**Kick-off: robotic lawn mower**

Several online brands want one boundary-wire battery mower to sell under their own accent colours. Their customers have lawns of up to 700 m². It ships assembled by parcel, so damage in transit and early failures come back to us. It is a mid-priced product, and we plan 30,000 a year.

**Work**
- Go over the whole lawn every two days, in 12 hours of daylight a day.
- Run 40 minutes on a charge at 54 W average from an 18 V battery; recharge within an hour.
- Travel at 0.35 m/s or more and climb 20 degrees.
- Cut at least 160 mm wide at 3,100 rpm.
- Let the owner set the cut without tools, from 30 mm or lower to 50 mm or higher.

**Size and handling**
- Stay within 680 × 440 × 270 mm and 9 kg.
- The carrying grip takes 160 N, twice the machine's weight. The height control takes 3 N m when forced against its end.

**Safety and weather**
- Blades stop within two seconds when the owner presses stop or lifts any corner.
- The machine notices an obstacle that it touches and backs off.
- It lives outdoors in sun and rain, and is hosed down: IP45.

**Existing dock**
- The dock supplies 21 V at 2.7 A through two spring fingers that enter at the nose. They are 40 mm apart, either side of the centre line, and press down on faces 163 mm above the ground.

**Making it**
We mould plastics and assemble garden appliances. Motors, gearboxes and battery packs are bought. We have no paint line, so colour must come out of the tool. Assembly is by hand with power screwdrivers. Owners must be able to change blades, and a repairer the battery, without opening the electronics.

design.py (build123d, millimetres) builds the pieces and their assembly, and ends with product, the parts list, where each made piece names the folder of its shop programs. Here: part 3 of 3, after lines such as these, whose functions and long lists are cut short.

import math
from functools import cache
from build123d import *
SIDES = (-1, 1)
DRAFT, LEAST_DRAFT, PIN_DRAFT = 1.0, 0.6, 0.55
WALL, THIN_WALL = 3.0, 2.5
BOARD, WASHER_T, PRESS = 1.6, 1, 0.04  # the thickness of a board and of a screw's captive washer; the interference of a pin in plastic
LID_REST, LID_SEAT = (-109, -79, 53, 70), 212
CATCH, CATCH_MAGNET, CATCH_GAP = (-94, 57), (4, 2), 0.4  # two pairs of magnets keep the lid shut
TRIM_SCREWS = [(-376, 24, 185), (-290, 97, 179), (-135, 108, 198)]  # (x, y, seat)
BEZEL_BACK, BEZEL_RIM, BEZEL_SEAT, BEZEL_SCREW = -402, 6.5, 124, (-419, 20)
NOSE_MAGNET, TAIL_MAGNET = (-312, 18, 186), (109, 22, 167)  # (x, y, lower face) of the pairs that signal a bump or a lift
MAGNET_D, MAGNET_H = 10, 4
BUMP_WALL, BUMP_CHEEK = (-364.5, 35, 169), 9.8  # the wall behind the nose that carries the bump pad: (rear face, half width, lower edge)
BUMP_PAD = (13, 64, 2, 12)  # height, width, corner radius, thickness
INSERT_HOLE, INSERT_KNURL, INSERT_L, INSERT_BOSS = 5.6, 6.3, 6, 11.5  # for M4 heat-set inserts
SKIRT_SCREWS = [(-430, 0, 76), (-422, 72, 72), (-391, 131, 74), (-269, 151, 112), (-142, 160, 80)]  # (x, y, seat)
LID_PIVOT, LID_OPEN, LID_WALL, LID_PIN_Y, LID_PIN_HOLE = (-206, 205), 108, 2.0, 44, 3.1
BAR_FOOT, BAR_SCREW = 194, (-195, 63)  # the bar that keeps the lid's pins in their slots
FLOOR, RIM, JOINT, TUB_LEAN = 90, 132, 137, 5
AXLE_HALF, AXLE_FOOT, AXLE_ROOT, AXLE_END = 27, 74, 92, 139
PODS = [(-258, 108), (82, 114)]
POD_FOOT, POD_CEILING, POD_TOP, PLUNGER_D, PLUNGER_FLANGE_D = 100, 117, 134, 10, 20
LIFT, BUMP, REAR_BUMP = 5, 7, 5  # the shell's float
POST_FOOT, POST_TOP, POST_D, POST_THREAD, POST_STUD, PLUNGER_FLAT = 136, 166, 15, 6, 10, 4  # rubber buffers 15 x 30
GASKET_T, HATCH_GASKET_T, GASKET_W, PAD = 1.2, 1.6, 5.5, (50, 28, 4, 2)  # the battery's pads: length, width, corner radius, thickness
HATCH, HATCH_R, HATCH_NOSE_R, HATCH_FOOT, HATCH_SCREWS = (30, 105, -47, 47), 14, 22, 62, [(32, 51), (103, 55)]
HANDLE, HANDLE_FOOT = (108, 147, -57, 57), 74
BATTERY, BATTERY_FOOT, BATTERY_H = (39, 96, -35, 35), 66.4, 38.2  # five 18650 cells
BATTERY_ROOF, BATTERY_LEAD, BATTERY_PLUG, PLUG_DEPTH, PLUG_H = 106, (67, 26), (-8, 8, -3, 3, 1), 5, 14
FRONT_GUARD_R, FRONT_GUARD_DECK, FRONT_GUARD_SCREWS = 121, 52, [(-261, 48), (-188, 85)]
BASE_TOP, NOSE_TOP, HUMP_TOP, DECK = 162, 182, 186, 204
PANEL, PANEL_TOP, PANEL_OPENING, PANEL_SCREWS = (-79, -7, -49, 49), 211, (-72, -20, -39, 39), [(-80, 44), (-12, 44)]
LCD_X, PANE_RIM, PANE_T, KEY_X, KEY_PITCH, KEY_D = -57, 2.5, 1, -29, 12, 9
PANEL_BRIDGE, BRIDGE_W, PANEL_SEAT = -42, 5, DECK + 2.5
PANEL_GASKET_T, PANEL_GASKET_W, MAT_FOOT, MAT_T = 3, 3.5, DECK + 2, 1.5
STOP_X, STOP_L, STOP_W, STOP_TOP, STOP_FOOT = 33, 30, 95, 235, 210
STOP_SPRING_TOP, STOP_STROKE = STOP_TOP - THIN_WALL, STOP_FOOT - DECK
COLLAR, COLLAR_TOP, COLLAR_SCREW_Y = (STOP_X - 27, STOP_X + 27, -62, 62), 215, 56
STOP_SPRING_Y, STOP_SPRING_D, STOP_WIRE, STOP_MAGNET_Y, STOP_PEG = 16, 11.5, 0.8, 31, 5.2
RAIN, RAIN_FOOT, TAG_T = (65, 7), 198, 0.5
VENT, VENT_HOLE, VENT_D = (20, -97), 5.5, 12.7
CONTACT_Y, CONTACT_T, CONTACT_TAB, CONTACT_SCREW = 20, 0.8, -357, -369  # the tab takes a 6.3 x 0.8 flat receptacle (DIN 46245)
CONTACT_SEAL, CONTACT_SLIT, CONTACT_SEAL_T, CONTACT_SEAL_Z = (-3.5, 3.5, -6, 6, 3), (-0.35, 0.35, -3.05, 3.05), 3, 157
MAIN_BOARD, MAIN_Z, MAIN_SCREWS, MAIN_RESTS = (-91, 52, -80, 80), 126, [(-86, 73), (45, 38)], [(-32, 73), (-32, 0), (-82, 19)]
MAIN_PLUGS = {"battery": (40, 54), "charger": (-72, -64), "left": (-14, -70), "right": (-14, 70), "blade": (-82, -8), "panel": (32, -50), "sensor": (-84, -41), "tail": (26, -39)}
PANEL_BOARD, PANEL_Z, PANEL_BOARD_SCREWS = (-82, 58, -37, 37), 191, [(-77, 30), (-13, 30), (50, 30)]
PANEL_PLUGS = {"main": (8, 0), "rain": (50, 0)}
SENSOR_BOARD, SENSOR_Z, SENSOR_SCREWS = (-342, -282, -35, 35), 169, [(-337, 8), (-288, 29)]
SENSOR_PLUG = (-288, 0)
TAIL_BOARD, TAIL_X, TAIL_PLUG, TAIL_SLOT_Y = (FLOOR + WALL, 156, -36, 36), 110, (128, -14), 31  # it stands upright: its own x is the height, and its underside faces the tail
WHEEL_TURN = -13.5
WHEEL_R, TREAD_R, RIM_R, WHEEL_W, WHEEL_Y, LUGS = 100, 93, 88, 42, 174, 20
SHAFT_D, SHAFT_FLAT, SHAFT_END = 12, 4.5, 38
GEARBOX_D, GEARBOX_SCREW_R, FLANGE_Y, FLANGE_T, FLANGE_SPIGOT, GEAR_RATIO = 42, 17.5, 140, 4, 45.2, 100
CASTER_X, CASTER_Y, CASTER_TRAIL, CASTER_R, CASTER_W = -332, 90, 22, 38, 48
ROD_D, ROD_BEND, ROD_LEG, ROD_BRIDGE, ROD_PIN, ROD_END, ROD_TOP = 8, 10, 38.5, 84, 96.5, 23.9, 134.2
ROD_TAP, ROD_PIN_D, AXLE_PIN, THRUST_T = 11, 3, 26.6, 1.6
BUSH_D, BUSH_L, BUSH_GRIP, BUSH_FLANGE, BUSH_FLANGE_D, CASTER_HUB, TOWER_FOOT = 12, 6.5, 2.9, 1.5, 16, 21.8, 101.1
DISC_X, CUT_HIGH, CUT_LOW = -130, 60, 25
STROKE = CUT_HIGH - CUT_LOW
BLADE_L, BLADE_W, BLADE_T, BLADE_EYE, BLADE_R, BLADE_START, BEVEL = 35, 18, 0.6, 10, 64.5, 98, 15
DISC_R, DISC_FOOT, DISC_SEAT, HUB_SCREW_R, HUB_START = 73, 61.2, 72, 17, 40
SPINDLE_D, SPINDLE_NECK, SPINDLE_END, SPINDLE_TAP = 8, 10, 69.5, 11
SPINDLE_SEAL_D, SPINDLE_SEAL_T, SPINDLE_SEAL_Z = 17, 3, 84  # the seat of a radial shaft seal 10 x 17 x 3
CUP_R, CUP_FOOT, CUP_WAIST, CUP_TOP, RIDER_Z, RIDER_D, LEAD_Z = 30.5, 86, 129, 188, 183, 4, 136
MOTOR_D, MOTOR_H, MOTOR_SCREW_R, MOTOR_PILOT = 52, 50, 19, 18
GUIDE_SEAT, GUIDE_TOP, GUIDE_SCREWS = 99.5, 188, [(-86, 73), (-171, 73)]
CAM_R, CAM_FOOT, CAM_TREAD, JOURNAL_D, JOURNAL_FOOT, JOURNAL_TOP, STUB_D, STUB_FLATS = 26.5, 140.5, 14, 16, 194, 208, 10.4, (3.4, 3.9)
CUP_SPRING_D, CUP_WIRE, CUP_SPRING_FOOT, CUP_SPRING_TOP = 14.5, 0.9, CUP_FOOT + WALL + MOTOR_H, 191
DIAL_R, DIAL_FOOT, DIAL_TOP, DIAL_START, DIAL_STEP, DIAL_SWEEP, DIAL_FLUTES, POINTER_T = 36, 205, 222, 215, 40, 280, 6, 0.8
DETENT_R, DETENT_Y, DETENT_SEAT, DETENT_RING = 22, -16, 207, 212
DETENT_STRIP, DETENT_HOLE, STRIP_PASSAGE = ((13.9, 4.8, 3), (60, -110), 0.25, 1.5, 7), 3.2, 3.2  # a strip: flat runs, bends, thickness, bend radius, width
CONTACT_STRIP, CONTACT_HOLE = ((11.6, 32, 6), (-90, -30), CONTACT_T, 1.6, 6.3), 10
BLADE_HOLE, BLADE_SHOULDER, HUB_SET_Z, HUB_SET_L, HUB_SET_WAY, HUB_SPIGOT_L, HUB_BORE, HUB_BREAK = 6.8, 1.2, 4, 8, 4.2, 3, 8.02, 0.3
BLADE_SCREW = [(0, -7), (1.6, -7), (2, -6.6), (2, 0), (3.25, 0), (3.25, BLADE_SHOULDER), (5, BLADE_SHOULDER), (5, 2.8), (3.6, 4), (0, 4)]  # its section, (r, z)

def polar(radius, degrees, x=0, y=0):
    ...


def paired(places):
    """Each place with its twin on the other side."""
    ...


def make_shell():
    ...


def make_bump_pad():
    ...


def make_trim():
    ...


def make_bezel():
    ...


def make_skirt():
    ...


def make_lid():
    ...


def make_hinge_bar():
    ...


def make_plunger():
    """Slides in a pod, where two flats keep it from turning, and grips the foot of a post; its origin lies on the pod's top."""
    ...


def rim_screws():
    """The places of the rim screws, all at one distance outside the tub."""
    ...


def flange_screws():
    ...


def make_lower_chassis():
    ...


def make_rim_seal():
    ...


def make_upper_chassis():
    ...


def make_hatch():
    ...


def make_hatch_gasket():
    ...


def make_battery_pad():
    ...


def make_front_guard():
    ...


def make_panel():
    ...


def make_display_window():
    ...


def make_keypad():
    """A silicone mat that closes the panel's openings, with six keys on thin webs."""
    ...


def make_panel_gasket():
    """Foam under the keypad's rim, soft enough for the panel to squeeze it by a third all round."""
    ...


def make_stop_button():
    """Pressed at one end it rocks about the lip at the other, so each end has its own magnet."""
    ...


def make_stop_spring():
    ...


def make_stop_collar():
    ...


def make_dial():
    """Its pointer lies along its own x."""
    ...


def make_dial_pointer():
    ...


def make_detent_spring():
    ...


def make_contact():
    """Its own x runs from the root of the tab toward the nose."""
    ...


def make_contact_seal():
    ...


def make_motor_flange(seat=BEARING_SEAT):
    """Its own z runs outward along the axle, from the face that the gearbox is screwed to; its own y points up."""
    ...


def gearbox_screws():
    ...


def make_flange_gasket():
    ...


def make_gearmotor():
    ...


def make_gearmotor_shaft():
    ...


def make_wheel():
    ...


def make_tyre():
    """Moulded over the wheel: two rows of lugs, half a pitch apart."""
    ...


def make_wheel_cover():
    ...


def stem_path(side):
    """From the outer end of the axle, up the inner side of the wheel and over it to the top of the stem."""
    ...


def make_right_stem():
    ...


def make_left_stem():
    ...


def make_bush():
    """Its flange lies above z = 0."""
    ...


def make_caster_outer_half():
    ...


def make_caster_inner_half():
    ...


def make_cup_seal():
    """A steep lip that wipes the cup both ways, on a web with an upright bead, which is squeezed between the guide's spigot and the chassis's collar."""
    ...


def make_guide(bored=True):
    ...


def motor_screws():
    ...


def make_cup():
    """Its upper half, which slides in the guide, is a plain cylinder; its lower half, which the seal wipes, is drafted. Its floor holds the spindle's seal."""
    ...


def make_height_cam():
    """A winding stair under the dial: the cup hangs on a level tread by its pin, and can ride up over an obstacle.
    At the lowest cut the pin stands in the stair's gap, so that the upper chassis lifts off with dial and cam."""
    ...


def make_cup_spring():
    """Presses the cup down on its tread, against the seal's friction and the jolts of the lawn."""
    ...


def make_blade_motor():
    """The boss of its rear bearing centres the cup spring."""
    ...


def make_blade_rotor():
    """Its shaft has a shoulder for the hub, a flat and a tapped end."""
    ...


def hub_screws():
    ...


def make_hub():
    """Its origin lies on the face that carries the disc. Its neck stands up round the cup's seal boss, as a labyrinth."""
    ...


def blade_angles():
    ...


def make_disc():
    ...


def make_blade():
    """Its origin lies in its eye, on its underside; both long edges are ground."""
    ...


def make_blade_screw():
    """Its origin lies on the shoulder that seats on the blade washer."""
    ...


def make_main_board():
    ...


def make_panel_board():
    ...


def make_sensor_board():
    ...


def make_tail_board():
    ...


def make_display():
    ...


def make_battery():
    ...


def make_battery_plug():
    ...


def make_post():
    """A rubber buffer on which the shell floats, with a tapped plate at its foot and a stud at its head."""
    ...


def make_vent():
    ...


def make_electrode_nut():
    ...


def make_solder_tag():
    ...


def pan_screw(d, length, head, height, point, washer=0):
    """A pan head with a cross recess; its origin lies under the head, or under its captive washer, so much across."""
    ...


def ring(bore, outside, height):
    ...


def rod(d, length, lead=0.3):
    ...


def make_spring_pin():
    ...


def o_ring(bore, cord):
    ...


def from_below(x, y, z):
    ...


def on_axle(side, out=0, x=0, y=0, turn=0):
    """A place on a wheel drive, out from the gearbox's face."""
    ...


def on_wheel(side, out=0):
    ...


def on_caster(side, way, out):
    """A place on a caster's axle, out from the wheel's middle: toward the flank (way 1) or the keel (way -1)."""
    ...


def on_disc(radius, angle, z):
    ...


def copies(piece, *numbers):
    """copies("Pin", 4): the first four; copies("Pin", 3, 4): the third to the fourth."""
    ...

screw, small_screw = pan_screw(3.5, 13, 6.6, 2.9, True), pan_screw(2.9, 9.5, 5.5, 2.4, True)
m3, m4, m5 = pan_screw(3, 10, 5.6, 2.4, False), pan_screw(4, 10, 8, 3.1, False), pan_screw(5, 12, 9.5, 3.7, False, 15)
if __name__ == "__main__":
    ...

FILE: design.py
    end_screw, plunger_screw = pan_screw(4, 10, 8, 3.1, False, 12), pan_screw(4, 30, 8, 3.1, False, 12)
    electrode, electrode_nut, tag = pan_screw(3, 12, 5.6, 2.4, False), make_electrode_nut(), make_solder_tag()
    washer, blade_washer, pin = ring(8.4, 16, THRUST_T), ring(4.3, 9, 0.8), rod(3, 12)
    magnet, catch_magnet = rod(MAGNET_D, MAGNET_H, 0.2), rod(*CATCH_MAGNET, 0.2)
    inner_ring, outer_ring, shaft_seal, insert = ring(12, 14.9, 5), ring(15, 21, 5), ring(SHAFT_D - 0.2, 19.25, 3), ring(4, INSERT_HOLE + PRESS, -INSERT_L)
    flange, flange_gasket, gearmotor, gearmotor_shaft = make_motor_flange(), make_flange_gasket(), make_gearmotor(), make_gearmotor_shaft()
    wheel, tyre, cover, bush, plunger, post = make_wheel(), make_tyre(), make_wheel_cover(), make_bush(), make_plunger(), make_post()
    outer_half, inner_half, blade, blade_screw = make_caster_outer_half(), make_caster_inner_half(), make_blade(), make_blade_screw()
    contact, contact_seal, stop_spring, pad, spring_pin = make_contact(), make_contact_seal(), make_stop_spring(), make_battery_pad(), make_spring_pin()
    cutter, stems, pods, hub_face = Pos(DISC_X, 0), paired([(CASTER_X, CASTER_Y)]), paired(PODS), FLANGE_Y + SHAFT_END - WHEEL_Y + WALL
    dial_place = cutter * Rot(0, 0, DIAL_START)

    assembly = Compound(children=[
        Pos() * make_lower_chassis(),  # Lower chassis-1
        Pos(0, 0, RIM) * make_rim_seal(),  # Rim seal-1
        Pos() * make_upper_chassis(),  # Upper chassis-1
        *[Pos(x, y, JOINT + WALL) * screw for x, y in rim_screws()],  # Rim screw
        Pos() * make_front_guard(),  # Front guard-1
        *[from_below(x, y, FLOOR - THIN_WALL) * screw for x, y in paired(FRONT_GUARD_SCREWS)],  # Guard screw
        Pos() * make_hatch(),  # Battery hatch-1
        Pos(0, 0, FLOOR - 0.5 - HATCH_GASKET_T / 2) * make_hatch_gasket(),  # Hatch gasket-1
        *[from_below(x, y, FLOOR - 1 - WALL) * screw for x, y in paired(HATCH_SCREWS)],  # Hatch screw
        Pos(0, 0, BATTERY_FOOT) * make_battery(),  # Battery-1
        Pos(*BATTERY_LEAD, BATTERY_FOOT + BATTERY_H - PLUG_DEPTH) * make_battery_plug(),  # Battery plug-1
        *[Pos((BATTERY[0] + BATTERY[1]) / 2, 0, z) * pad for z in (BATTERY_FOOT - PAD[3], BATTERY_FOOT + BATTERY_H)],  # Battery pad
        *[on_axle(s) * flange for s in SIDES],  # Motor flange
        *[on_axle(s, AXLE_END - FLANGE_Y - 0.1) * flange_gasket for s in SIDES],  # Flange gasket
        *[on_axle(s, FLANGE_T, x, z - WHEEL_R) * screw for s in SIDES for x, z in flange_screws()],  # Flange screw
        *[on_axle(s) * gearmotor for s in SIDES],  # Gearmotor
        *[on_axle(s, turn=WHEEL_TURN) * gearmotor_shaft for s in SIDES],  # Gearmotor shaft
        *[on_axle(s, FLANGE_T, x, y) * m3 for s in SIDES for x, y in gearbox_screws()],  # Gearbox screw
        *[on_axle(s, 2) * inner_ring for s in SIDES],  # Axle bearing inner ring
        *[on_axle(s, 2) * outer_ring for s in SIDES],  # Axle bearing outer ring
        *[on_axle(s, 7.5) * shaft_seal for s in SIDES],  # Shaft seal
        *[on_wheel(s) * wheel for s in SIDES],  # Drive wheel
        *[on_wheel(s) * Rot(0, 0, 90 / LUGS) * tyre for s in SIDES],  # Tyre
        *[on_wheel(s, hub_face) * m5 for s in SIDES],  # Wheel screw
        *[on_wheel(s) * cover for s in SIDES],  # Wheel cover
        Pos(*stems[0]) * make_left_stem(),  # Left caster stem-1
        Pos(*stems[1]) * make_right_stem(),  # Right caster stem-1
        *[place * bush for x, y in stems for place in (from_below(x, y, TOWER_FOOT), Pos(x, y, RIM))],  # Stem bush
        *[Pos(x, y + 6, ROD_PIN) * Rot(90, 0, 0) * spring_pin for x, y in stems],  # Stem pin
        *[Pos(x, y, ROD_PIN + 1.5) * washer for x, y in stems],  # Thrust washer
        *[Pos(x, y, ROD_TOP) * end_screw for x, y in stems],  # Stem screw
        *[on_caster(s, 1, 0) * outer_half for s in SIDES],  # Caster wheel outer half
        *[on_caster(s, -1, 0) * inner_half for s in SIDES],  # Caster wheel inner half
        *[on_caster(s, way, CASTER_HUB) * bush for s in SIDES for way in SIDES],  # Wheel bush
        *[on_caster(s, -1, AXLE_PIN) * Pos(-6, 0) * Rot(0, 90, 0) * spring_pin for s in SIDES],  # Axle pin
        *[on_caster(s, -1, AXLE_PIN - ROD_PIN_D / 2 - THRUST_T) * washer for s in SIDES],  # Axle washer
        *[on_caster(s, 1, ROD_END) * end_screw for s in SIDES],  # Caster screw
        cutter * make_cup_seal(),  # Cup seal-1
        cutter * make_guide(),  # Cup guide-1
        *[from_below(x, y, GUIDE_SEAT - WALL) * screw for x, y in paired(GUIDE_SCREWS)],  # Guide screw
        cutter * make_cup(),  # Motor cup-1
        cutter * Pos(0, 0, SPINDLE_SEAL_Z) * ring(SPINDLE_NECK - 0.2, SPINDLE_SEAL_D + 0.25, SPINDLE_SEAL_T),  # Spindle seal-1
        cutter * make_blade_motor(),  # Blade motor-1
        cutter * make_blade_rotor(),  # Blade motor rotor-1
        *[cutter * from_below(x, y, CUP_FOOT) * m4 for x, y in motor_screws()],  # Motor screw

        cutter * Pos(0, 7.5 - CUP_R, RIDER_Z) * Rot(90, 0, 0) * rod(RIDER_D, 14),  # Rider pin-1
        cutter * Pos(0, 0, CUP_SPRING_FOOT) * make_cup_spring(),  # Cup spring-1
        cutter * make_height_cam(),  # Height cam-1
        cutter * Pos(0, 0, JOURNAL_TOP - 1.7) * o_ring(15.6, 2),  # Dial seal-1
        dial_place * make_dial(),  # Height dial-1
        cutter * Pos(0, 0, JOURNAL_TOP + 9.5) * screw,  # Dial screw-1
        dial_place * Pos(0, 0, DIAL_TOP - POINTER_T) * make_dial_pointer(),  # Dial pointer-1
        cutter * Pos(DETENT_R, DETENT_Y - DETENT_HOLE, DETENT_SEAT) * Rot(0, 0, 90) * make_detent_spring(),  # Detent spring-1
        cutter * Pos(DETENT_R, DETENT_Y, DETENT_SEAT + DETENT_STRIP[2]) * small_screw,  # Detent screw-1
        cutter * Pos(0, 0, DISC_SEAT) * make_hub(),  # Disc hub-1
        cutter * Pos(SPINDLE_D / 2 - 0.5, 0, DISC_SEAT + HUB_SET_Z) * Rot(0, 90, 0) * rod(4, HUB_SET_L, 0.4),  # Hub set screw-1
        cutter * from_below(0, 0, DISC_SEAT - HUB_SPIGOT_L) * end_screw,  # Hub screw-1
        cutter * make_disc(),  # Cutting disc-1
        *[cutter * from_below(x, y, DISC_SEAT - WALL) * m4 for x, y in hub_screws()],  # Disc screw
        *[on_disc(BLADE_R, a, DISC_FOOT + 0.8) * Rot(180, 0, 0) * insert for a in blade_angles()],  # Blade insert
        *[on_disc(BLADE_R, a, DISC_FOOT) * blade_washer for a in blade_angles()],  # Blade washer
        *[on_disc(BLADE_R, a, CUT_HIGH) * blade for a in blade_angles()],  # Blade
        *[on_disc(BLADE_R, a, DISC_FOOT) * Rot(180, 0, 0) * blade_screw for a in blade_angles()],  # Blade screw
        Pos(0, 0, MAIN_Z) * make_main_board(),  # Main board-1
        *[Pos(x, y, MAIN_Z + BOARD) * screw for x, y in paired(MAIN_SCREWS)],  # Main board screw
        Pos(0, 0, PANEL_Z) * make_panel_board(),  # Panel board-1
        Pos(0, 0, PANEL_Z + BOARD) * make_display(),  # Display-1
        *[from_below(x, y, PANEL_Z) * small_screw for x, y in paired(PANEL_BOARD_SCREWS)],  # Panel board screw
        Pos(0, 0, SENSOR_Z) * make_sensor_board(),  # Sensor board-1
        *[from_below(x, y, SENSOR_Z) * small_screw for x, y in paired(SENSOR_SCREWS)],  # Sensor board screw
        Plane((TAIL_X, 0, 0), (0, 0, 1), (-1, 0, 0)).location * make_tail_board(),  # Tail board-1
        Pos(0, 0, MAT_FOOT - PANEL_GASKET_T) * make_panel_gasket(),  # Panel gasket-1
        Pos() * make_keypad(),  # Keypad-1
        Pos() * make_panel(),  # Panel-1
        Pos(0, 0, PANEL_TOP - PANE_T) * make_display_window(),  # Display window-1
        *[Pos(x, y, PANEL_SEAT) * small_screw for x, y in paired(PANEL_SCREWS)],  # Panel screw
        Pos() * make_stop_button(),  # Stop button-1
        *[Pos(STOP_X, s * STOP_MAGNET_Y, STOP_FOOT + 0.5) * magnet for s in SIDES],  # Stop magnet
        *[Pos(STOP_X, s * STOP_SPRING_Y, DECK) * stop_spring for s in SIDES],  # Stop spring
        Pos() * make_stop_collar(),  # Stop collar-1
        *[Pos(STOP_X, s * COLLAR_SCREW_Y, DECK + 2.5) * small_screw for s in SIDES],  # Collar screw
        *[Pos(x, y, DECK) * electrode for x, y in paired([RAIN])],  # Rain electrode
        *[Pos(RAIN[0], s * RAIN[1], RAIN_FOOT - TAG_T) * Rot(0, 0, 90 - 90 * s) * tag for s in SIDES],  # Solder tag
        *[from_below(x, y, RAIN_FOOT - TAG_T) * electrode_nut for x, y in paired([RAIN])],  # Electrode nut
        Pos(*VENT, BASE_TOP) * make_vent(),  # Vent-1
        *[Pos(CONTACT_SCREW + CONTACT_HOLE, s * CONTACT_Y, BASE_TOP) * Rot(0, 0, 180) * contact for s in SIDES],  # Charging contact
        *[Pos(CONTACT_SCREW, s * CONTACT_Y, BASE_TOP + CONTACT_T) * small_screw for s in SIDES],  # Contact screw
        *[Pos(CONTACT_TAB, s * CONTACT_Y, CONTACT_SEAL_Z) * contact_seal for s in SIDES],  # Contact seal
        *[Pos(x, y, POD_TOP) * plunger for x, y in pods],  # Plunger
        *[from_below(x, y, POD_CEILING - LIFT) * plunger_screw for x, y in pods],  # Plunger screw
        *[Pos(x, y, POST_FOOT) * post for x, y in pods],  # Shell post
        Pos() * make_shell(),  # Shell-1
        *[from_below(x, y, POST_TOP) * insert for x, y in pods],  # Shell insert
        *[Pos(x, y, LID_SEAT - CATCH_MAGNET[1]) * catch_magnet for x, y in paired([CATCH])],  # Catch magnet
        Pos() * make_trim(),  # Trim-1
        *[from_below(x, y, seat - 2) * small_screw for x, y, seat in paired(TRIM_SCREWS)],  # Trim screw
        Pos() * make_bezel(),  # Port bezel-1
        *[from_below(x, y, BEZEL_SEAT - 2.2) * small_screw for x, y in paired([BEZEL_SCREW])],  # Bezel screw
        *[Pos(at) * magnet for at in paired([NOSE_MAGNET, TAIL_MAGNET])],  # Shell magnet
        Pos(BUMP_WALL[0], 0, BUMP_WALL[2]) * Rot(0, 90 + PIN_DRAFT, 0) * Pos(-BUMP_PAD[0] / 2 - 0.5, 0) * make_bump_pad(),  # Bump pad-1
        Pos() * make_skirt(),  # Skirt-1
        *[from_below(x, y, seat - 2) * screw for x, y, seat in paired(SKIRT_SCREWS)],  # Skirt screw
        Pos() * make_lid(),  # Lid-1
        *[Pos(x, y, LID_SEAT + CATCH_GAP) * catch_magnet for x, y in paired([CATCH])],  # Lid magnet
        *[Pos(LID_PIVOT[0], s * LID_PIN_Y, LID_PIVOT[1]) * Rot(-90 * s, 0, 0) * pin for s in SIDES],  # Lid pin
        Pos() * make_hinge_bar(),  # Hinge bar-1
        *[from_below(x, y, BAR_FOOT) * small_screw for x, y in paired([BAR_SCREW])],  # Hinge bar screw
    ])

    UP, DOWN, LEFT, RIGHT, AHEAD, ASTERN = [0, 0, 1], [0, 0, -1], [0, -1, 0], [0, 1, 0], [-1, 0, 0], [1, 0, 0]
    HANDS = [(1, "left", -1, LEFT, RIGHT), (2, "right", 1, RIGHT, LEFT)]  # copy number, name, side, outward, inward
    POSTS = range(1, len(pods) + 1)
    BLACK, WHITE, ORANGE, STEEL = "#1c1c1e plastic", "#f2f2f0 plastic", "#ff6a00 plastic", "stainless steel 304"

    def made(folder, material, finish, **more):
        return {"folder": folder, "material": material, "finish": finish, **more}

    def stainless(name, **more):
        return {"bought": name, "material": STEEL, "finish": "stainless steel", **more}

    def tapped(d, pitch, start, end):
        return {"male": False, "d": d, "pitch": pitch, "from": list(start), "to": list(end)}

    def male(d, pitch, length):
        return {"male": True, "d": d, "pitch": pitch, "from": [0, 0, 0], "to": [0, 0, length]}

    def special_screw(d, length, grams, *extras):
        """A pan head screw with a locking patch on its thread, an O-ring under its head or a captive washer."""
        thread = male(d, {3: 0.5, 4: 0.7, 5: 0.8}[d], WASHER_T * (WASHER in extras) - length)
        return stainless(f"pan head screw ISO 7045 M{d}x{length} with {' and '.join(extras)}", grams=grams, threads=[thread])

    def put(names, way, travel=25):
        return {"put": [names] if isinstance(names, str) else names, "from": way, "travel": travel}

    def group(name, first, *steps):
        return {"group": name, "steps": [{"put": [first] if isinstance(first, str) else first}, *steps]}

    def stem_threads(side):
        return [tapped(4, 0.7, (0, 0, ROD_TOP), (0, 0, ROD_TOP - ROD_TAP)), tapped(4, 0.7, stem_path(side)[0], (CASTER_TRAIL, side * (ROD_END - ROD_TAP), CASTER_R))]

    def lead(d, *points, ends=("chassis", "chassis"), finish="black rubber"):
        """A cable through points, the first and the last with the way in which it runs there."""
        bodies = [ends[0], *["chassis"] * (len(points) - 2), ends[1]]
        ways = [points[0][3:], *(list(Vector(b[:3]) - Vector(a[:3])) for a, b in zip(points, points[2:])), points[-1][3:]]
        return {"d": d, "finish": finish, "through": [[body, list(p[:3]), list(Vector(way).normalized())] for body, p, way in zip(bodies, points, ways)]}

    def socket(name):
        return (*MAIN_PLUGS[name], MAIN_Z + BOARD + 7)

    GEARMOTOR = f"brushless geared motor 18 V 15 W, {GEAR_RATIO}:1, 2.5 N m, with Hall encoder"
    LOCK, SEALING, WASHER = "thread lock", "sealing ring", "large captive washer (ISO 10644)"
    BLADE_MOTOR = "brushless motor 18 V 50 W 3100 rpm, with Hall encoder and two ball bearings"

    product = {
        "name": "Robotic lawn mower",
        "yearly": 30000,
        "pieces": {
            "Shell": made("shell", "ASA", WHITE),
            "Trim": made("trim", "ASA", ORANGE),
            "Port bezel": made("bezel", "ASA", BLACK),
            "Skirt": made("skirt", "PP-GF30", BLACK),
            "Lid": made("lid", "PC", "clear"),
            "Hinge bar": made("hinge_bar", "ASA", BLACK),
            "Bump pad": made("bump_pad", "foam", "dark grey foam"),
            "Plunger": made("plunger", "acetal (POM)", BLACK),
            "Lower chassis": made("lower_chassis", "PP-GF30", BLACK),
            "Upper chassis": made("upper_chassis", "PP-GF30", BLACK),
            "Rim seal": made("rim_seal", "foam", "dark grey foam"),  # all foam here is closed-cell EPDM
            "Front guard": made("front_guard", "PP", BLACK),
            "Battery hatch": made("hatch", "PA6-GF30", BLACK),
            "Hatch gasket": made("hatch_gasket", "foam", "dark grey foam"),
            "Battery pad": made("battery_pad", "foam", "dark grey foam"),
            "Motor flange": made("motor_flange", "PBT-GF30", "#c8c8c4 plastic"),
            "Flange gasket": made("flange_gasket", "rubber EPDM", "black rubber"),
            "Drive wheel": made("wheel", "PP-GF30", BLACK),
            "Tyre": made("tyre", "TPE", BLACK),
            "Wheel cover": made("wheel_cover", "ASA", "#e4e4e4 plastic"),
            "Left caster stem": made("left_stem", "mild steel S235", "zinc steel", threads=stem_threads(-1)),
            "Right caster stem": made("right_stem", "mild steel S235", "zinc steel", threads=stem_threads(1)),
            "Caster wheel outer half": made("caster_outer_half", "ASA", BLACK),
            "Caster wheel inner half": made("caster_inner_half", "ASA", BLACK),
            "Cup seal": made("cup_seal", "rubber EPDM", "black rubber"),
            "Cup guide": made("guide", "PA6-GF30", BLACK),
            "Motor cup": made("cup", "PBT-GF30", BLACK),
            "Cup spring": made("cup_spring", STEEL, "stainless steel"),
            "Height cam": made("height_cam", "acetal (POM)", "#e8e6dc plastic"),
            "Height dial": made("dial", "ASA", ORANGE),
            "Dial pointer": made("dial_pointer", "PC", BLACK),
            "Detent spring": made("detent_spring", "stainless spring steel 301", "stainless steel", flexible=True),
            "Disc hub": made("hub", "aluminium 6061-T6", "aluminium"),
            "Cutting disc": made("disc", "PA6-GF30", BLACK),
            "Blade": made("blade", "stainless steel 420", "stainless steel"),
            "Blade screw": made("blade_screw", STEEL, "stainless steel", threads=[male(4, 0.7, BLADE_SCREW[0][1])]),  # its thread gets a locking patch
            "Keypad": made("keypad", "silicone", "#0f7a66 plastic"),
            "Panel gasket": made("panel_gasket", "foam", "dark grey foam"),
            "Panel": made("panel", "ASA", BLACK),
            "Display window": made("display_window", "PC", "clear"),
            "Stop button": made("stop_button", "ASA", "#e0201c plastic"),
            "Stop collar": made("stop_collar", "ASA", BLACK),
            "Stop spring": made("stop_spring", STEEL, "stainless steel"),
            "Charging contact": made("contact", "phosphor bronze", "nickel"),
            "Contact seal": made("contact_seal", "rubber EPDM", "black rubber"),
            "Main board": made("main_board", "FR4", "green"),
            "Panel board": made("panel_board", "FR4", "green"),
            "Sensor board": made("sensor_board", "FR4", "green"),
            "Tail board": made("tail_board", "FR4", "green"),
            "Gearmotor": {"bought": GEARMOTOR, "material": "steel", "finish": "zinc steel", "grams": 560, "threads": [tapped(3, 0.5, (x, y, 0), (x, y, -8)) for x, y in gearbox_screws()]},
            "Gearmotor shaft": {"bought": GEARMOTOR, "material": "steel", "finish": "steel", "grams": 45, "threads": [tapped(5, 0.8, (0, 0, SHAFT_END), (0, 0, SHAFT_END - 14))]},
            "Blade motor": {"bought": BLADE_MOTOR, "material": "steel", "finish": "zinc steel", "grams": 310,
                            "threads": [tapped(4, 0.7, (x, y, CUP_FOOT + WALL), (x, y, CUP_FOOT + WALL + 9)) for x, y in motor_screws()]},
            "Blade motor rotor": {"bought": BLADE_MOTOR, "material": "steel", "finish": "steel", "grams": 170, "threads": [tapped(4, 0.7, (0, 0, SPINDLE_END), (0, 0, SPINDLE_END + SPINDLE_TAP))]},
            "Battery": {"bought": "lithium-ion battery pack 18 V 2.5 Ah (20 V max), five 18650 cells, with protection and thermistor", "material": "PVC", "finish": "#1f4fa8 plastic", "grams": 370},
            "Battery plug": {"bought": "battery plug XT30 (2+2), 15 A", "material": "PA6", "finish": "#e8b400 plastic", "grams": 3},
            "Shell post": {"bought": f"rubber buffer type B {POST_D} x {POST_TOP - POST_FOOT}, M4 with a nylon patch on the stud, 45 Shore A", "material": "rubber NR", "finish": "black rubber", "grams": 11,
                           "threads": [tapped(4, 0.7, (0, 0, 0), (0, 0, POST_THREAD))]},
            "Vent": {"bought": f"weldable membrane vent {VENT_D} mm on PP fleece, IP67", "material": "PP", "finish": WHITE, "grams": 0.05},
            "Solder tag": {"bought": "solder tag for M3", "material": "brass C260", "finish": "tin", "grams": 0.2},
            "Electrode nut": stainless("ISO10511 M3"),
            "Display": {"bought": "LCD module 2 x 16 characters, I2C, 3.3 V", "material": "glass", "finish": "#7fae86 plastic", "grams": 14},  # its glass is made to order in this size
            "Axle bearing inner ring": {"bought": "BEARING 6801"},
            "Axle bearing outer ring": {"bought": "BEARING 6801"},
            "Shaft seal": {"bought": "radial shaft seal 12 x 19 x 3", "material": "rubber NBR", "finish": "black rubber", "grams": 1.5},
            **{name: {"bought": "flanged plain bearing 8 x 12 x 7.5", "material": "acetal (POM)", "finish": BLACK, "grams": 0.8} for name in ("Stem bush", "Wheel bush")},
            "Dial seal": {"bought": "ORING 15.6x2", "material": "rubber EPDM"},
            "Spindle seal": {"bought": f"radial shaft seal {SPINDLE_NECK} x {SPINDLE_SEAL_D} x {SPINDLE_SEAL_T}", "material": "rubber NBR", "finish": "black rubber", "grams": 1.2},
            # Drawn at the root of its knurl
            **{name: {"bought": f"heat-set insert M4x{INSERT_L} for a {INSERT_HOLE} hole, {INSERT_KNURL} over the knurl", "material": "brass C360", "finish": "brass", "grams": 0.8,
                      "threads": [tapped(4, 0.7, (0, 0, 0), (0, 0, -INSERT_L))]} for name in ("Blade insert", "Shell insert")},
            "Blade washer": stainless("ISO7089 M4"),
            "Hub set screw": stainless(f"set screw ISO 4026 M4x{HUB_SET_L}, thread lock", grams=0.5, threads=[male(4, 0.7, HUB_SET_L)]),
            "Rider pin": stainless("grooved pin ISO 8745 4x14", grams=1.4),  # drawn without its grooves
            "Gearbox screw": special_screw(3, 10, 0.9, LOCK, SEALING),
            "Motor screw": special_screw(4, 10, 2, LOCK, SEALING),
            "Wheel screw": special_screw(5, 12, 4.5, LOCK, WASHER),
            "Plunger screw": special_screw(4, 30, 4.3, LOCK, WASHER),
            "Rain electrode": special_screw(3, 12, 1, SEALING),
            "Guide screw": stainless(f"thread-forming screw 3.5x13 with {SEALING}", grams=1.3, threads=[male(3.5, -1.575, -13)]),
            **{name: {"bought": f"MAGNET {CATCH_MAGNET[0]}x{CATCH_MAGNET[1]}"} for name in ("Catch magnet", "Lid magnet")},
            **{name: {"bought": f"MAGNET {MAGNET_D}x{MAGNET_H}"} for name in ("Stop magnet", "Shell magnet")},
            "Lid pin": stainless("ISO2338 3x12"),
            **{name: stainless("slotted spring pin ISO 8752 3x12", grams=0.4, flexible=True) for name in ("Stem pin", "Axle pin")},
            **{name: stainless("ISO7089 M8") for name in ("Thrust washer", "Axle washer")},
            "Disc screw": special_screw(4, 10, 2, LOCK),
            **{f"{name} screw": special_screw(4, 10, 2.8, LOCK, WASHER) for name in ("Stem", "Caster", "Hub")},
            **{f"{name} screw": stainless("TAPPING 3.5x13") for name in ("Rim", "Guard", "Hatch", "Flange", "Dial", "Main board", "Skirt")},
            **{f"{name} screw": stainless("TAPPING 2.9x9.5") for name in ("Detent", "Panel board", "Sensor board", "Panel", "Collar", "Contact", "Trim", "Bezel", "Hinge bar")},
        },
        "bodies": {
            "chassis": ["Lower chassis-1"],
            **{f"{hand} wheel": [f"{name}-{n}" for name in ("Gearmotor shaft", "Axle bearing inner ring", "Drive wheel", "Tyre", "Wheel screw", "Wheel cover")] for n, hand, *_ in HANDS},
            **{f"{hand} caster": [f"{hand.title()} caster stem-1", *(f"{name}-{n}" for name in ("Stem pin", "Thrust washer", "Stem screw", "Axle pin", "Axle washer", "Caster screw"))]
               for n, hand, *_ in HANDS},
            **{f"{hand} caster wheel": [f"Caster wheel outer half-{n}", f"Caster wheel inner half-{n}", *copies("Wheel bush", 2 * n - 1, 2 * n)] for n, hand, *_ in HANDS},
            "carrier": ["Motor cup-1", "Spindle seal-1", "Blade motor-1", "Rider pin-1", *copies("Motor screw", 4)],
            "disc": ["Blade motor rotor-1", "Disc hub-1", "Hub set screw-1", "Hub screw-1", "Cutting disc-1", *copies("Disc screw", 3), *copies("Blade insert", 3), *copies("Blade washer", 3),
                     *copies("Blade screw", 3)],
            **{f"blade {n}": [f"Blade-{n}"] for n in (1, 2, 3)},
            "dial": ["Height cam-1", "Height dial-1", "Dial screw-1", "Dial pointer-1"],
            "stop button": ["Stop button-1", *copies("Stop magnet", 2)],
            **{f"plunger {n}": [f"{name}-{n}" for name in ("Plunger", "Plunger screw", "Shell post")] for n in POSTS},
            "shell": ["Shell-1", "Trim-1", "Port bezel-1", "Skirt-1", "Hinge bar-1", "Bump pad-1", *copies("Trim screw", 6), *copies("Bezel screw", 2), *copies("Shell magnet", 4),
                      *copies("Skirt screw", 9), *copies("Hinge bar screw", 2), *copies("Shell insert", 4), *copies("Catch magnet", 2)],
            "lid": ["Lid-1", *copies("Lid pin", 2), *copies("Lid magnet", 2)],
        },
        "joins": [
            *([f"Tyre-{n}", f"Drive wheel-{n}", "overmould"] for n in (1, 2)),
            *([f"Wheel cover-{n}", f"Drive wheel-{n}", "snap"] for n in (1, 2)),
            *([f"{name}-{n}", f"Motor flange-{n}", "press"] for n in (1, 2) for name in ("Axle bearing outer ring", "Shaft seal")),
            *([f"Axle bearing inner ring-{n}", f"Gearmotor shaft-{n}", "press"] for n in (1, 2)),  # a light push fit on the h6 shaft
            # In its moulded seat a bush is between a press and a push fit; the washers at both ends keep it in
            *([bush, "Lower chassis-1", "press"] for bush in copies("Stem bush", 4)),
            *([f"{name}-{n}", f"{hand.title()} caster stem-1", "press"] for n, hand, *_ in HANDS for name in ("Stem pin", "Axle pin")),
            *([f"Caster wheel outer half-{n}", f"Caster wheel inner half-{n}", "weld"] for n in (1, 2)),
            *([f"Wheel bush-{2 * n - k}", f"Caster wheel {half} half-{n}", "press"] for n in (1, 2) for k, half in enumerate(("outer", "inner"))),
            # The knurled inserts are pressed in hot, and the plastic sets round them
            *([insert, "Cutting disc-1", "press"] for insert in copies("Blade insert", 3)),
            *([insert, "Shell-1", "press"] for insert in copies("Shell insert", 4)),
            *([f"Shell post-{n}", f"Plunger-{n}", "press"] for n in POSTS),
            *([magnet, "Shell-1", "glue"] for magnet in copies("Shell magnet", 4) + copies("Catch magnet", 2)),
            *([magnet, "Stop button-1", "glue"] for magnet in copies("Stop magnet", 2)),
            *([part, "Lid-1", "glue"] for part in copies("Lid pin", 2) + copies("Lid magnet", 2)),
            *([seal, "Upper chassis-1", "press"] for seal in copies("Contact seal", 2)),
            *([pad, "Battery-1", "glue"] for pad in copies("Battery pad", 2)),
            ["Battery plug-1", "Battery-1", "press"],  # it holds by its contacts and pulls out by hand
            ["Rider pin-1", "Motor cup-1", "press"], ["Spindle seal-1", "Motor cup-1", "press"], ["Vent-1", "Upper chassis-1", "weld"], ["Bump pad-1", "Shell-1", "glue"],
            ["Hatch gasket-1", "Battery hatch-1", "glue"], ["Dial pointer-1", "Height dial-1", "glue"], ["Display window-1", "Panel-1", "glue"], ["Display-1", "Panel board-1", "solder"],
        ],
        "joints": [
            *({"name": f"{hand} wheel", "type": "hinge", "on": "chassis", "moves": f"{hand} wheel", "at": [0, side * (FLANGE_Y + 4), WHEEL_R], "axis": LEFT} for _, hand, side, *_ in HANDS),
            *({"name": f"{hand} caster", "type": "hinge", "on": "chassis", "moves": f"{hand} caster", "at": [CASTER_X, side * CASTER_Y, (TOWER_FOOT + RIM) / 2], "axis": UP} for _, hand, side, *_ in HANDS),
            *({"name": f"{hand} caster wheel", "type": "hinge", "on": f"{hand} caster", "moves": f"{hand} caster wheel", "at": [CASTER_X + CASTER_TRAIL, side * CASTER_Y, CASTER_R], "axis": LEFT}
              for _, hand, side, *_ in HANDS),
            {"name": "dial", "type": "hinge", "on": "chassis", "moves": "dial", "at": [DISC_X, 0, DECK], "axis": UP, "range": [0, DIAL_SWEEP], "holds_by": ["Detent spring-1", "Height dial-1"]},
            {"name": "cutting height", "type": "slide", "on": "chassis", "moves": "carrier", "at": [DISC_X, 0, LEAD_Z], "axis": UP, "range": [-STROKE, 1.5]},
            {"name": "disc", "type": "hinge", "on": "carrier", "moves": "disc", "at": [DISC_X, 0, CUP_FOOT + 8], "axis": UP},
            *({"name": f"blade {n}", "type": "hinge", "on": "disc", "moves": f"blade {n}", "at": [*polar(BLADE_R, a, DISC_X), CUT_HIGH + BLADE_T / 2], "axis": UP}
              for n, a in enumerate(blade_angles(), 1)),
            {"name": "stop", "type": "slide", "on": "chassis", "moves": "stop button", "at": [STOP_X, 0, COLLAR_TOP], "axis": DOWN, "range": [0, STOP_STROKE]},
            *({"name": f"lift {n}", "type": "slide", "on": "chassis", "moves": f"plunger {n}", "at": [*pod, POD_TOP - 8], "axis": UP, "range": [0, LIFT], "holds_by": "hand"} for n, pod in zip(POSTS, pods)),
            # The shell floats on all four posts, sideways too, and lifts any plunger with it
            {"name": "bump", "type": "slide", "on": "plunger 1", "moves": "shell", "at": [*pods[0], POST_TOP], "axis": ASTERN, "range": [-REAR_BUMP, BUMP]},
            # Shut, the lid is held by its magnets; open, it leans past upright on the shell
            {"name": "lid", "type": "hinge", "on": "shell", "moves": "lid", "at": [LID_PIVOT[0], 0, LID_PIVOT[1]], "axis": LEFT, "range": [0, LID_OPEN], "holds_by": "hand"},
        ],
        "stops": [
            {"joint": "dial", "at": 0, "between": ["Height dial-1", "Upper chassis-1"]}, {"joint": "dial", "at": DIAL_SWEEP, "between": ["Height dial-1", "Upper chassis-1"]},
            {"joint": "cutting height", "at": -STROKE, "between": ["Motor cup-1", "Cup guide-1"]}, {"joint": "cutting height", "at": 1.5, "between": ["Blade motor-1", "Height cam-1"]},
            {"joint": "stop", "at": 0, "between": ["Stop button-1", "Stop collar-1"]}, {"joint": "stop", "at": STOP_STROKE, "between": ["Stop button-1", "Upper chassis-1"]},
            *({"joint": f"lift {n}", "at": at, "between": [f"{name}-{n}", "Lower chassis-1"]} for n in POSTS for at, name in ((0, "Plunger"), (LIFT, "Plunger screw"))),
            {"joint": "bump", "at": -REAR_BUMP, "between": ["Shell-1", "Upper chassis-1"]}, {"joint": "bump", "at": BUMP, "between": ["Shell-1", "Upper chassis-1"]},
            *({"joint": "bump", "at": BUMP, "between": ["Shell-1", f"Plunger-{n}"]} for n, *_ in HANDS),
            {"joint": "lid", "at": 0, "between": ["Lid-1", "Shell-1"]}, {"joint": "lid", "at": LID_OPEN, "between": ["Lid-1", "Shell-1"]},
        ],
        "followers": [{"joint": "cutting height", "between": ["Rider pin-1", "Height cam-1"], "toward": -1}],
        "bends": [["Detent spring-1", "Height dial-1"], ["Bump pad-1", "Upper chassis-1"]],
        "springs": [
            *({"copy": f"Stop spring-{n}", "from": ["chassis", [STOP_X, side * STOP_SPRING_Y, DECK]], "to": ["stop button", [STOP_X, side * STOP_SPRING_Y, STOP_SPRING_TOP]]} for n, _, side, *_ in HANDS),
            *({"copy": f"Shell post-{n}", "from": [f"plunger {n}", [*pod, POST_FOOT]], "to": ["shell", [*pod, POST_TOP]]} for n, pod in zip(POSTS, pods)),
            {"copy": "Cup spring-1", "from": ["carrier", [DISC_X, 0, CUP_SPRING_FOOT]], "to": ["dial", [DISC_X, 0, CUP_SPRING_TOP]]},
        ],
        "drives": [
            *({"joint": f"{hand} wheel", "by": [f"Gearmotor-{n}", f"Gearmotor shaft-{n}"], "rated": 2.5, "peak": 6, "speed": 230, "brake": False} for n, hand, *_ in HANDS),
            {"joint": "disc", "by": ["Blade motor-1", "Blade motor rotor-1"], "rated": 0.15, "peak": 0.3, "speed": 18600, "brake": False},
        ],
        "rolls": {"along": AHEAD, "wheels": [*([f"{hand} wheel", f"Tyre-{n}"] for n, hand, *_ in HANDS), *([f"{hand} caster wheel", f"Caster wheel outer half-{n}"] for n, hand, *_ in HANDS)]},
        # Rails: the pack gives 18 V (21 V full), 5.7 A and 12.4 A peak, through 1.5 mm2 cores, a plug with two 9 A pins a pole and a 15 A fuse to three bridges and the power switch.
        # Behind that switch a converter gives 5 V, 0.5 A for the motors' Hall sensors, and two regulators 12 V for the gate drivers and 3.3 V for the logic.
        # The dock's 21 V, 2.7 A comes in by the two contacts, a fuse, a diode and a switch. It also feeds the converter, and a resistor across the switch wakes a flat pack.
        # Each wheel motor (1.2 A, 2.9 A peak) and the blade motor (3.3 A, 6.6 A peak) has its own bridge and one eight-core lead: three phases, three Hall signals, 5 V and ground.
        # The phases have 0.25 mm2 for a wheel and 0.5 mm2 for the blade.
        # The panel lead carries 3.3 V, the display's bus, the keys, the rain electrodes and both stop channels.
        # There are no brakes: either stop channel makes all three bridges short their motors, in hardware, and the controller keeps them so until it is started again by its keys.
        # The sensor lead carries both boundary pickups and the bus of the two three-axis Hall sensors in the nose; the tail lead that of the two in the tail, and the handle's grip sensor.
        # A shell magnet that moves sideways is a bump; one that rises or is missing, a hand in the handle or a tilt stops the blade.
        # The loops in the leads let the pack and the upper chassis come off before they are unplugged.
        # A lead of several cores is drawn as one round cable, and without its plug at the board
        "cables": [
            *(lead(4.5, (0, side * 38, WHEEL_R, 0, -side, 0), (-19, side * 16, 103), (-44, side * 32, 106), (-47, side * 76, 111), (-41, side * 105, 129), (-28, side * 104, 150), (-17, side * 82, 153),
                   (*socket(hand), *DOWN)) for _, hand, side, *_ in HANDS),
            lead(6, (DISC_X, MOTOR_D / 2 - 4, LEAD_Z, 0, 1, 0.3), (DISC_X + 3, 56, LEAD_Z + 9), (-104, 66, 163), (-82, 48, 168), (-82, 8, 160), (*socket("blade"), *DOWN), ends=("carrier", "chassis")),
            lead(5.5, (*BATTERY_LEAD, BATTERY_FOOT + BATTERY_H - PLUG_DEPTH + PLUG_H, *UP), (66, 20, 140), (47, 3, 160), (28, 11, 173), (22, 34, 173), (33, 52, 157), (*socket("battery"), *DOWN),
                 finish="red rubber"),
            lead(4, (*socket("panel"), *UP), (46, -52, 154), (74, -50, 152), (92, -36, 148), (90, -16, 146), (68, -8, 146), (40, -10, 152), (14, -4, 166), (*PANEL_PLUGS["main"], PANEL_Z - 7, *UP),
                 finish="grey rubber"),
            lead(4, (*socket("sensor"), *UP), (-94, -45, 153), (-120, -52, 157), (-170, -48, 150), (-240, -20, 142), (-274, -4, 143), (*SENSOR_PLUG, SENSOR_Z - 7, *UP), finish="grey rubber"),
            lead(3.5, (*socket("tail"), *UP), (38, -36, 151), (58, -28, 144), (76, -18, 129), (TAIL_X - BOARD - 7, TAIL_PLUG[1], TAIL_PLUG[0], *ASTERN), finish="grey rubber"),
            *(lead(2, (CONTACT_TAB, side * CONTACT_Y, BASE_TOP - 13, *DOWN), (-344, side * 14 - 8, 132), (-280, side * 2 - 34, 126), (-180, side * 2 - 62, 132), (-110, side * 2 - 63, 148), (-81, side * 2 - 64, 150),
                   (MAIN_PLUGS["charger"][0], MAIN_PLUGS["charger"][1] + 1.25 * side, socket("charger")[2], *DOWN), finish=colour) for side, colour in ((-1, "black rubber"), (1, "red rubber"))),
            *(lead(1.2, (RAIN[0], side * (RAIN[1] + 8), RAIN_FOOT - TAG_T, *DOWN), (64, side * 12, 180), (56, side * 4, 173), (PANEL_PLUGS["rain"][0], side * 1.25, PANEL_Z - 7, *UP), finish="yellow rubber") for side in SIDES),
        ],
        "order": [
            {"put": ["Lower chassis-1"]},
            put(["Stem bush-1", "Stem bush-3"], DOWN), put(["Stem bush-2", "Stem bush-4"], UP),
            *(step for n, hand, _, outward, inward in HANDS for step in (
                group(f"{hand} caster wheel", f"Caster wheel inner half-{n}", put(f"Caster wheel outer half-{n}", outward), put(f"Wheel bush-{2 * n - 1}", inward), put(f"Wheel bush-{2 * n}", outward)),
                group(f"{hand} caster", f"{hand.title()} caster stem-1", put(f"Stem pin-{n}", outward), put(f"Thrust washer-{n}", UP, 45), put(f"Axle pin-{n}", ASTERN),
                      put(f"Axle washer-{n}", outward, 55), put(f"@{hand} caster wheel", outward, 55), put(f"Caster screw-{n}", outward)),
                put(f"@{hand} caster", DOWN, 60), put(f"Stem screw-{n}", UP),
                group(f"{hand} drive", f"Motor flange-{n}", put([f"Axle bearing inner ring-{n}", f"Axle bearing outer ring-{n}"], inward),
                      put([f"Gearmotor-{n}", f"Gearmotor shaft-{n}"], inward, 50), put(copies("Gearbox screw", 4 * n - 3, 4 * n), outward), put(f"Shaft seal-{n}", outward, 40), put(f"Flange gasket-{n}", inward, 110)),
                put(f"@{hand} drive", outward, 110), put(copies("Flange screw", 4 * n - 3, 4 * n), outward))),
            put("Cup seal-1", UP, 60), put("Cup guide-1", UP, 60), put(copies("Guide screw", 4), DOWN),
            put("Main board-1", UP, 40), put(copies("Main board screw", 4), UP), put("Tail board-1", UP, 50), put("Rim seal-1", UP, 90),
            # The rider pin is pressed flush with its boss
            group("cutting unit", "Motor cup-1", put("Spindle seal-1", UP, 110), put(["Blade motor-1", "Blade motor rotor-1"], UP, 125), put(copies("Motor screw", 4), DOWN),
                  put("Rider pin-1", LEFT), put("Disc hub-1", DOWN), put("Hub screw-1", DOWN), put("Hub set screw-1", ASTERN, 35)),
            group("panel board", "Panel board-1", put("Display-1", UP)),
            group("panel", "Panel-1", put("Display window-1", UP)),
            group("stop button", "Stop button-1", put(copies("Stop magnet", 2), DOWN)),

            group("upper chassis", "Upper chassis-1", put(copies("Rain electrode", 2), UP), put(copies("Solder tag", 2), DOWN), put(copies("Electrode nut", 2), DOWN), put("Vent-1", UP),
                  put("Sensor board-1", DOWN, 40), put(copies("Sensor board screw", 4), DOWN), put("@panel board", DOWN, 80), put(copies("Panel board screw", 6), DOWN),
                  put("Panel gasket-1", UP), put("Keypad-1", UP), put("@panel", UP), put(copies("Panel screw", 4), UP), put(copies("Stop spring", 2), UP, 30), put("@stop button", UP, 30), put("Stop collar-1", UP, 40),
                  put(copies("Collar screw", 2), UP), put(copies("Charging contact", 2), UP), put(copies("Contact screw", 2), UP),
                  put(copies("Contact seal", 2), DOWN), put("Detent spring-1", UP), put("Detent screw-1", UP),
                  put("Height cam-1", DOWN, 90), put("Dial seal-1", UP), put("Height dial-1", UP), put("Dial screw-1", UP), put("Dial pointer-1", UP),
                  # The cup goes on like a bayonet: its pin passes the stair's gap, and a turn sets it on the top tread
                  put("Cup spring-1", DOWN, 65), {**put("@cutting unit", DOWN, 70), "turn": {"at": [DISC_X, 0, RIDER_Z], "axis": UP, "angle": 30}}),
            put("@upper chassis", UP, 130), put(copies("Rim screw", len(rim_screws())), UP),
            put(copies("Plunger", 4), UP, 35),
            group("disc", "Cutting disc-1", put(copies("Blade insert", 3), DOWN), put(copies("Blade washer", 3), DOWN), put(copies("Blade", 3), DOWN), put(copies("Blade screw", 3), DOWN)),
            put("@disc", DOWN, 35), put(copies("Disc screw", 3), DOWN), put("Front guard-1", DOWN, 60), put(copies("Guard screw", 4), DOWN, 55),
            *(step for n, hand, _, outward, _ in HANDS for step in (
                group(f"{hand} wheel", f"Drive wheel-{n}", {"put": [f"Tyre-{n}"], "in_place": "poured"}),  # injected round the wheel in a second mould
                put(f"@{hand} wheel", outward, 40), put(f"Wheel screw-{n}", outward), put(f"Wheel cover-{n}", outward, 35))),
            group("lid", "Lid-1", put(copies("Lid magnet", 2), DOWN)),
            group("shell", "Shell-1", put(copies("Shell insert", 4), DOWN), put(copies("Catch magnet", 2), UP), put("Trim-1", UP, 70), put(copies("Trim screw", 6), DOWN),
                  {"put": ["Port bezel-1"], "path": [[18, 0, 0], [0, 0, -130]]}, put(copies("Bezel screw", 2), DOWN), put(copies("Shell magnet", 4), DOWN), {"put": ["Bump pad-1"], "path": [[12, 0, 0], [0, 0, -130]]},
                  put("@lid", UP, 40), *({"put": [f"Lid pin-{n}"], "path": [[0, -14 * side, 0], [0, 0, -140]]} for n, _, side, *_ in HANDS),
                  put("Hinge bar-1", DOWN), put(copies("Hinge bar screw", 2), DOWN), put("Skirt-1", DOWN, 60), put(copies("Skirt screw", 9), DOWN, 90),
                  put(copies("Shell post", 4), DOWN, 40)),
            put("@shell", UP, 220), put(copies("Plunger screw", 4), DOWN, 45),
            group("battery", "Battery-1", put("Battery pad-1", DOWN), put("Battery pad-2", UP), put("Battery plug-1", UP)),
            group("hatch", "Battery hatch-1", put("Hatch gasket-1", UP)),
            put("@battery", DOWN, 55), put("@hatch", DOWN, 40), put(copies("Hatch screw", 4), DOWN, 40),
        ],
        "show": [
            {"move": {"lid": LID_OPEN}, "seconds": 0.8},
            {"move": {"dial": 200}, "seconds": 1},
            {"move": {"lid": 0}, "seconds": 0.6},
            {"move": {"roll": 600, "disc": 2880}, "seconds": 2, "steady": True},
            {"move": {"bump": BUMP, "disc": 3240}, "seconds": 0.25, "steady": True},
            {"move": {"bump": 0, "roll": 590, "disc": 3600}, "seconds": 0.25, "steady": True},
            {"move": {"roll": 400, "left caster": 180, "right caster": -180, "disc": 4680}, "seconds": 0.8, "steady": True},
            {"move": {"stop": STOP_STROKE, "disc": 5040}, "seconds": 0.4},
            {"move": {"stop": 0}, "seconds": 0.3},
        ],
        "spec": {"size": [593, 391, 239], "grams": 8100, "volts": 18, "watts": 54, "run_hours": 0.66, "ip": 45, "use": "outdoor", "rpm": 3100,
                 "loads": [{"on": "Battery hatch-1", "newtons": 160, "way": ASTERN, "at": [HANDLE[1] - 13, 0, (HANDLE_FOOT + FLOOR) / 2]}, {"joint": "dial", "newton_metres": 3}]},
    }
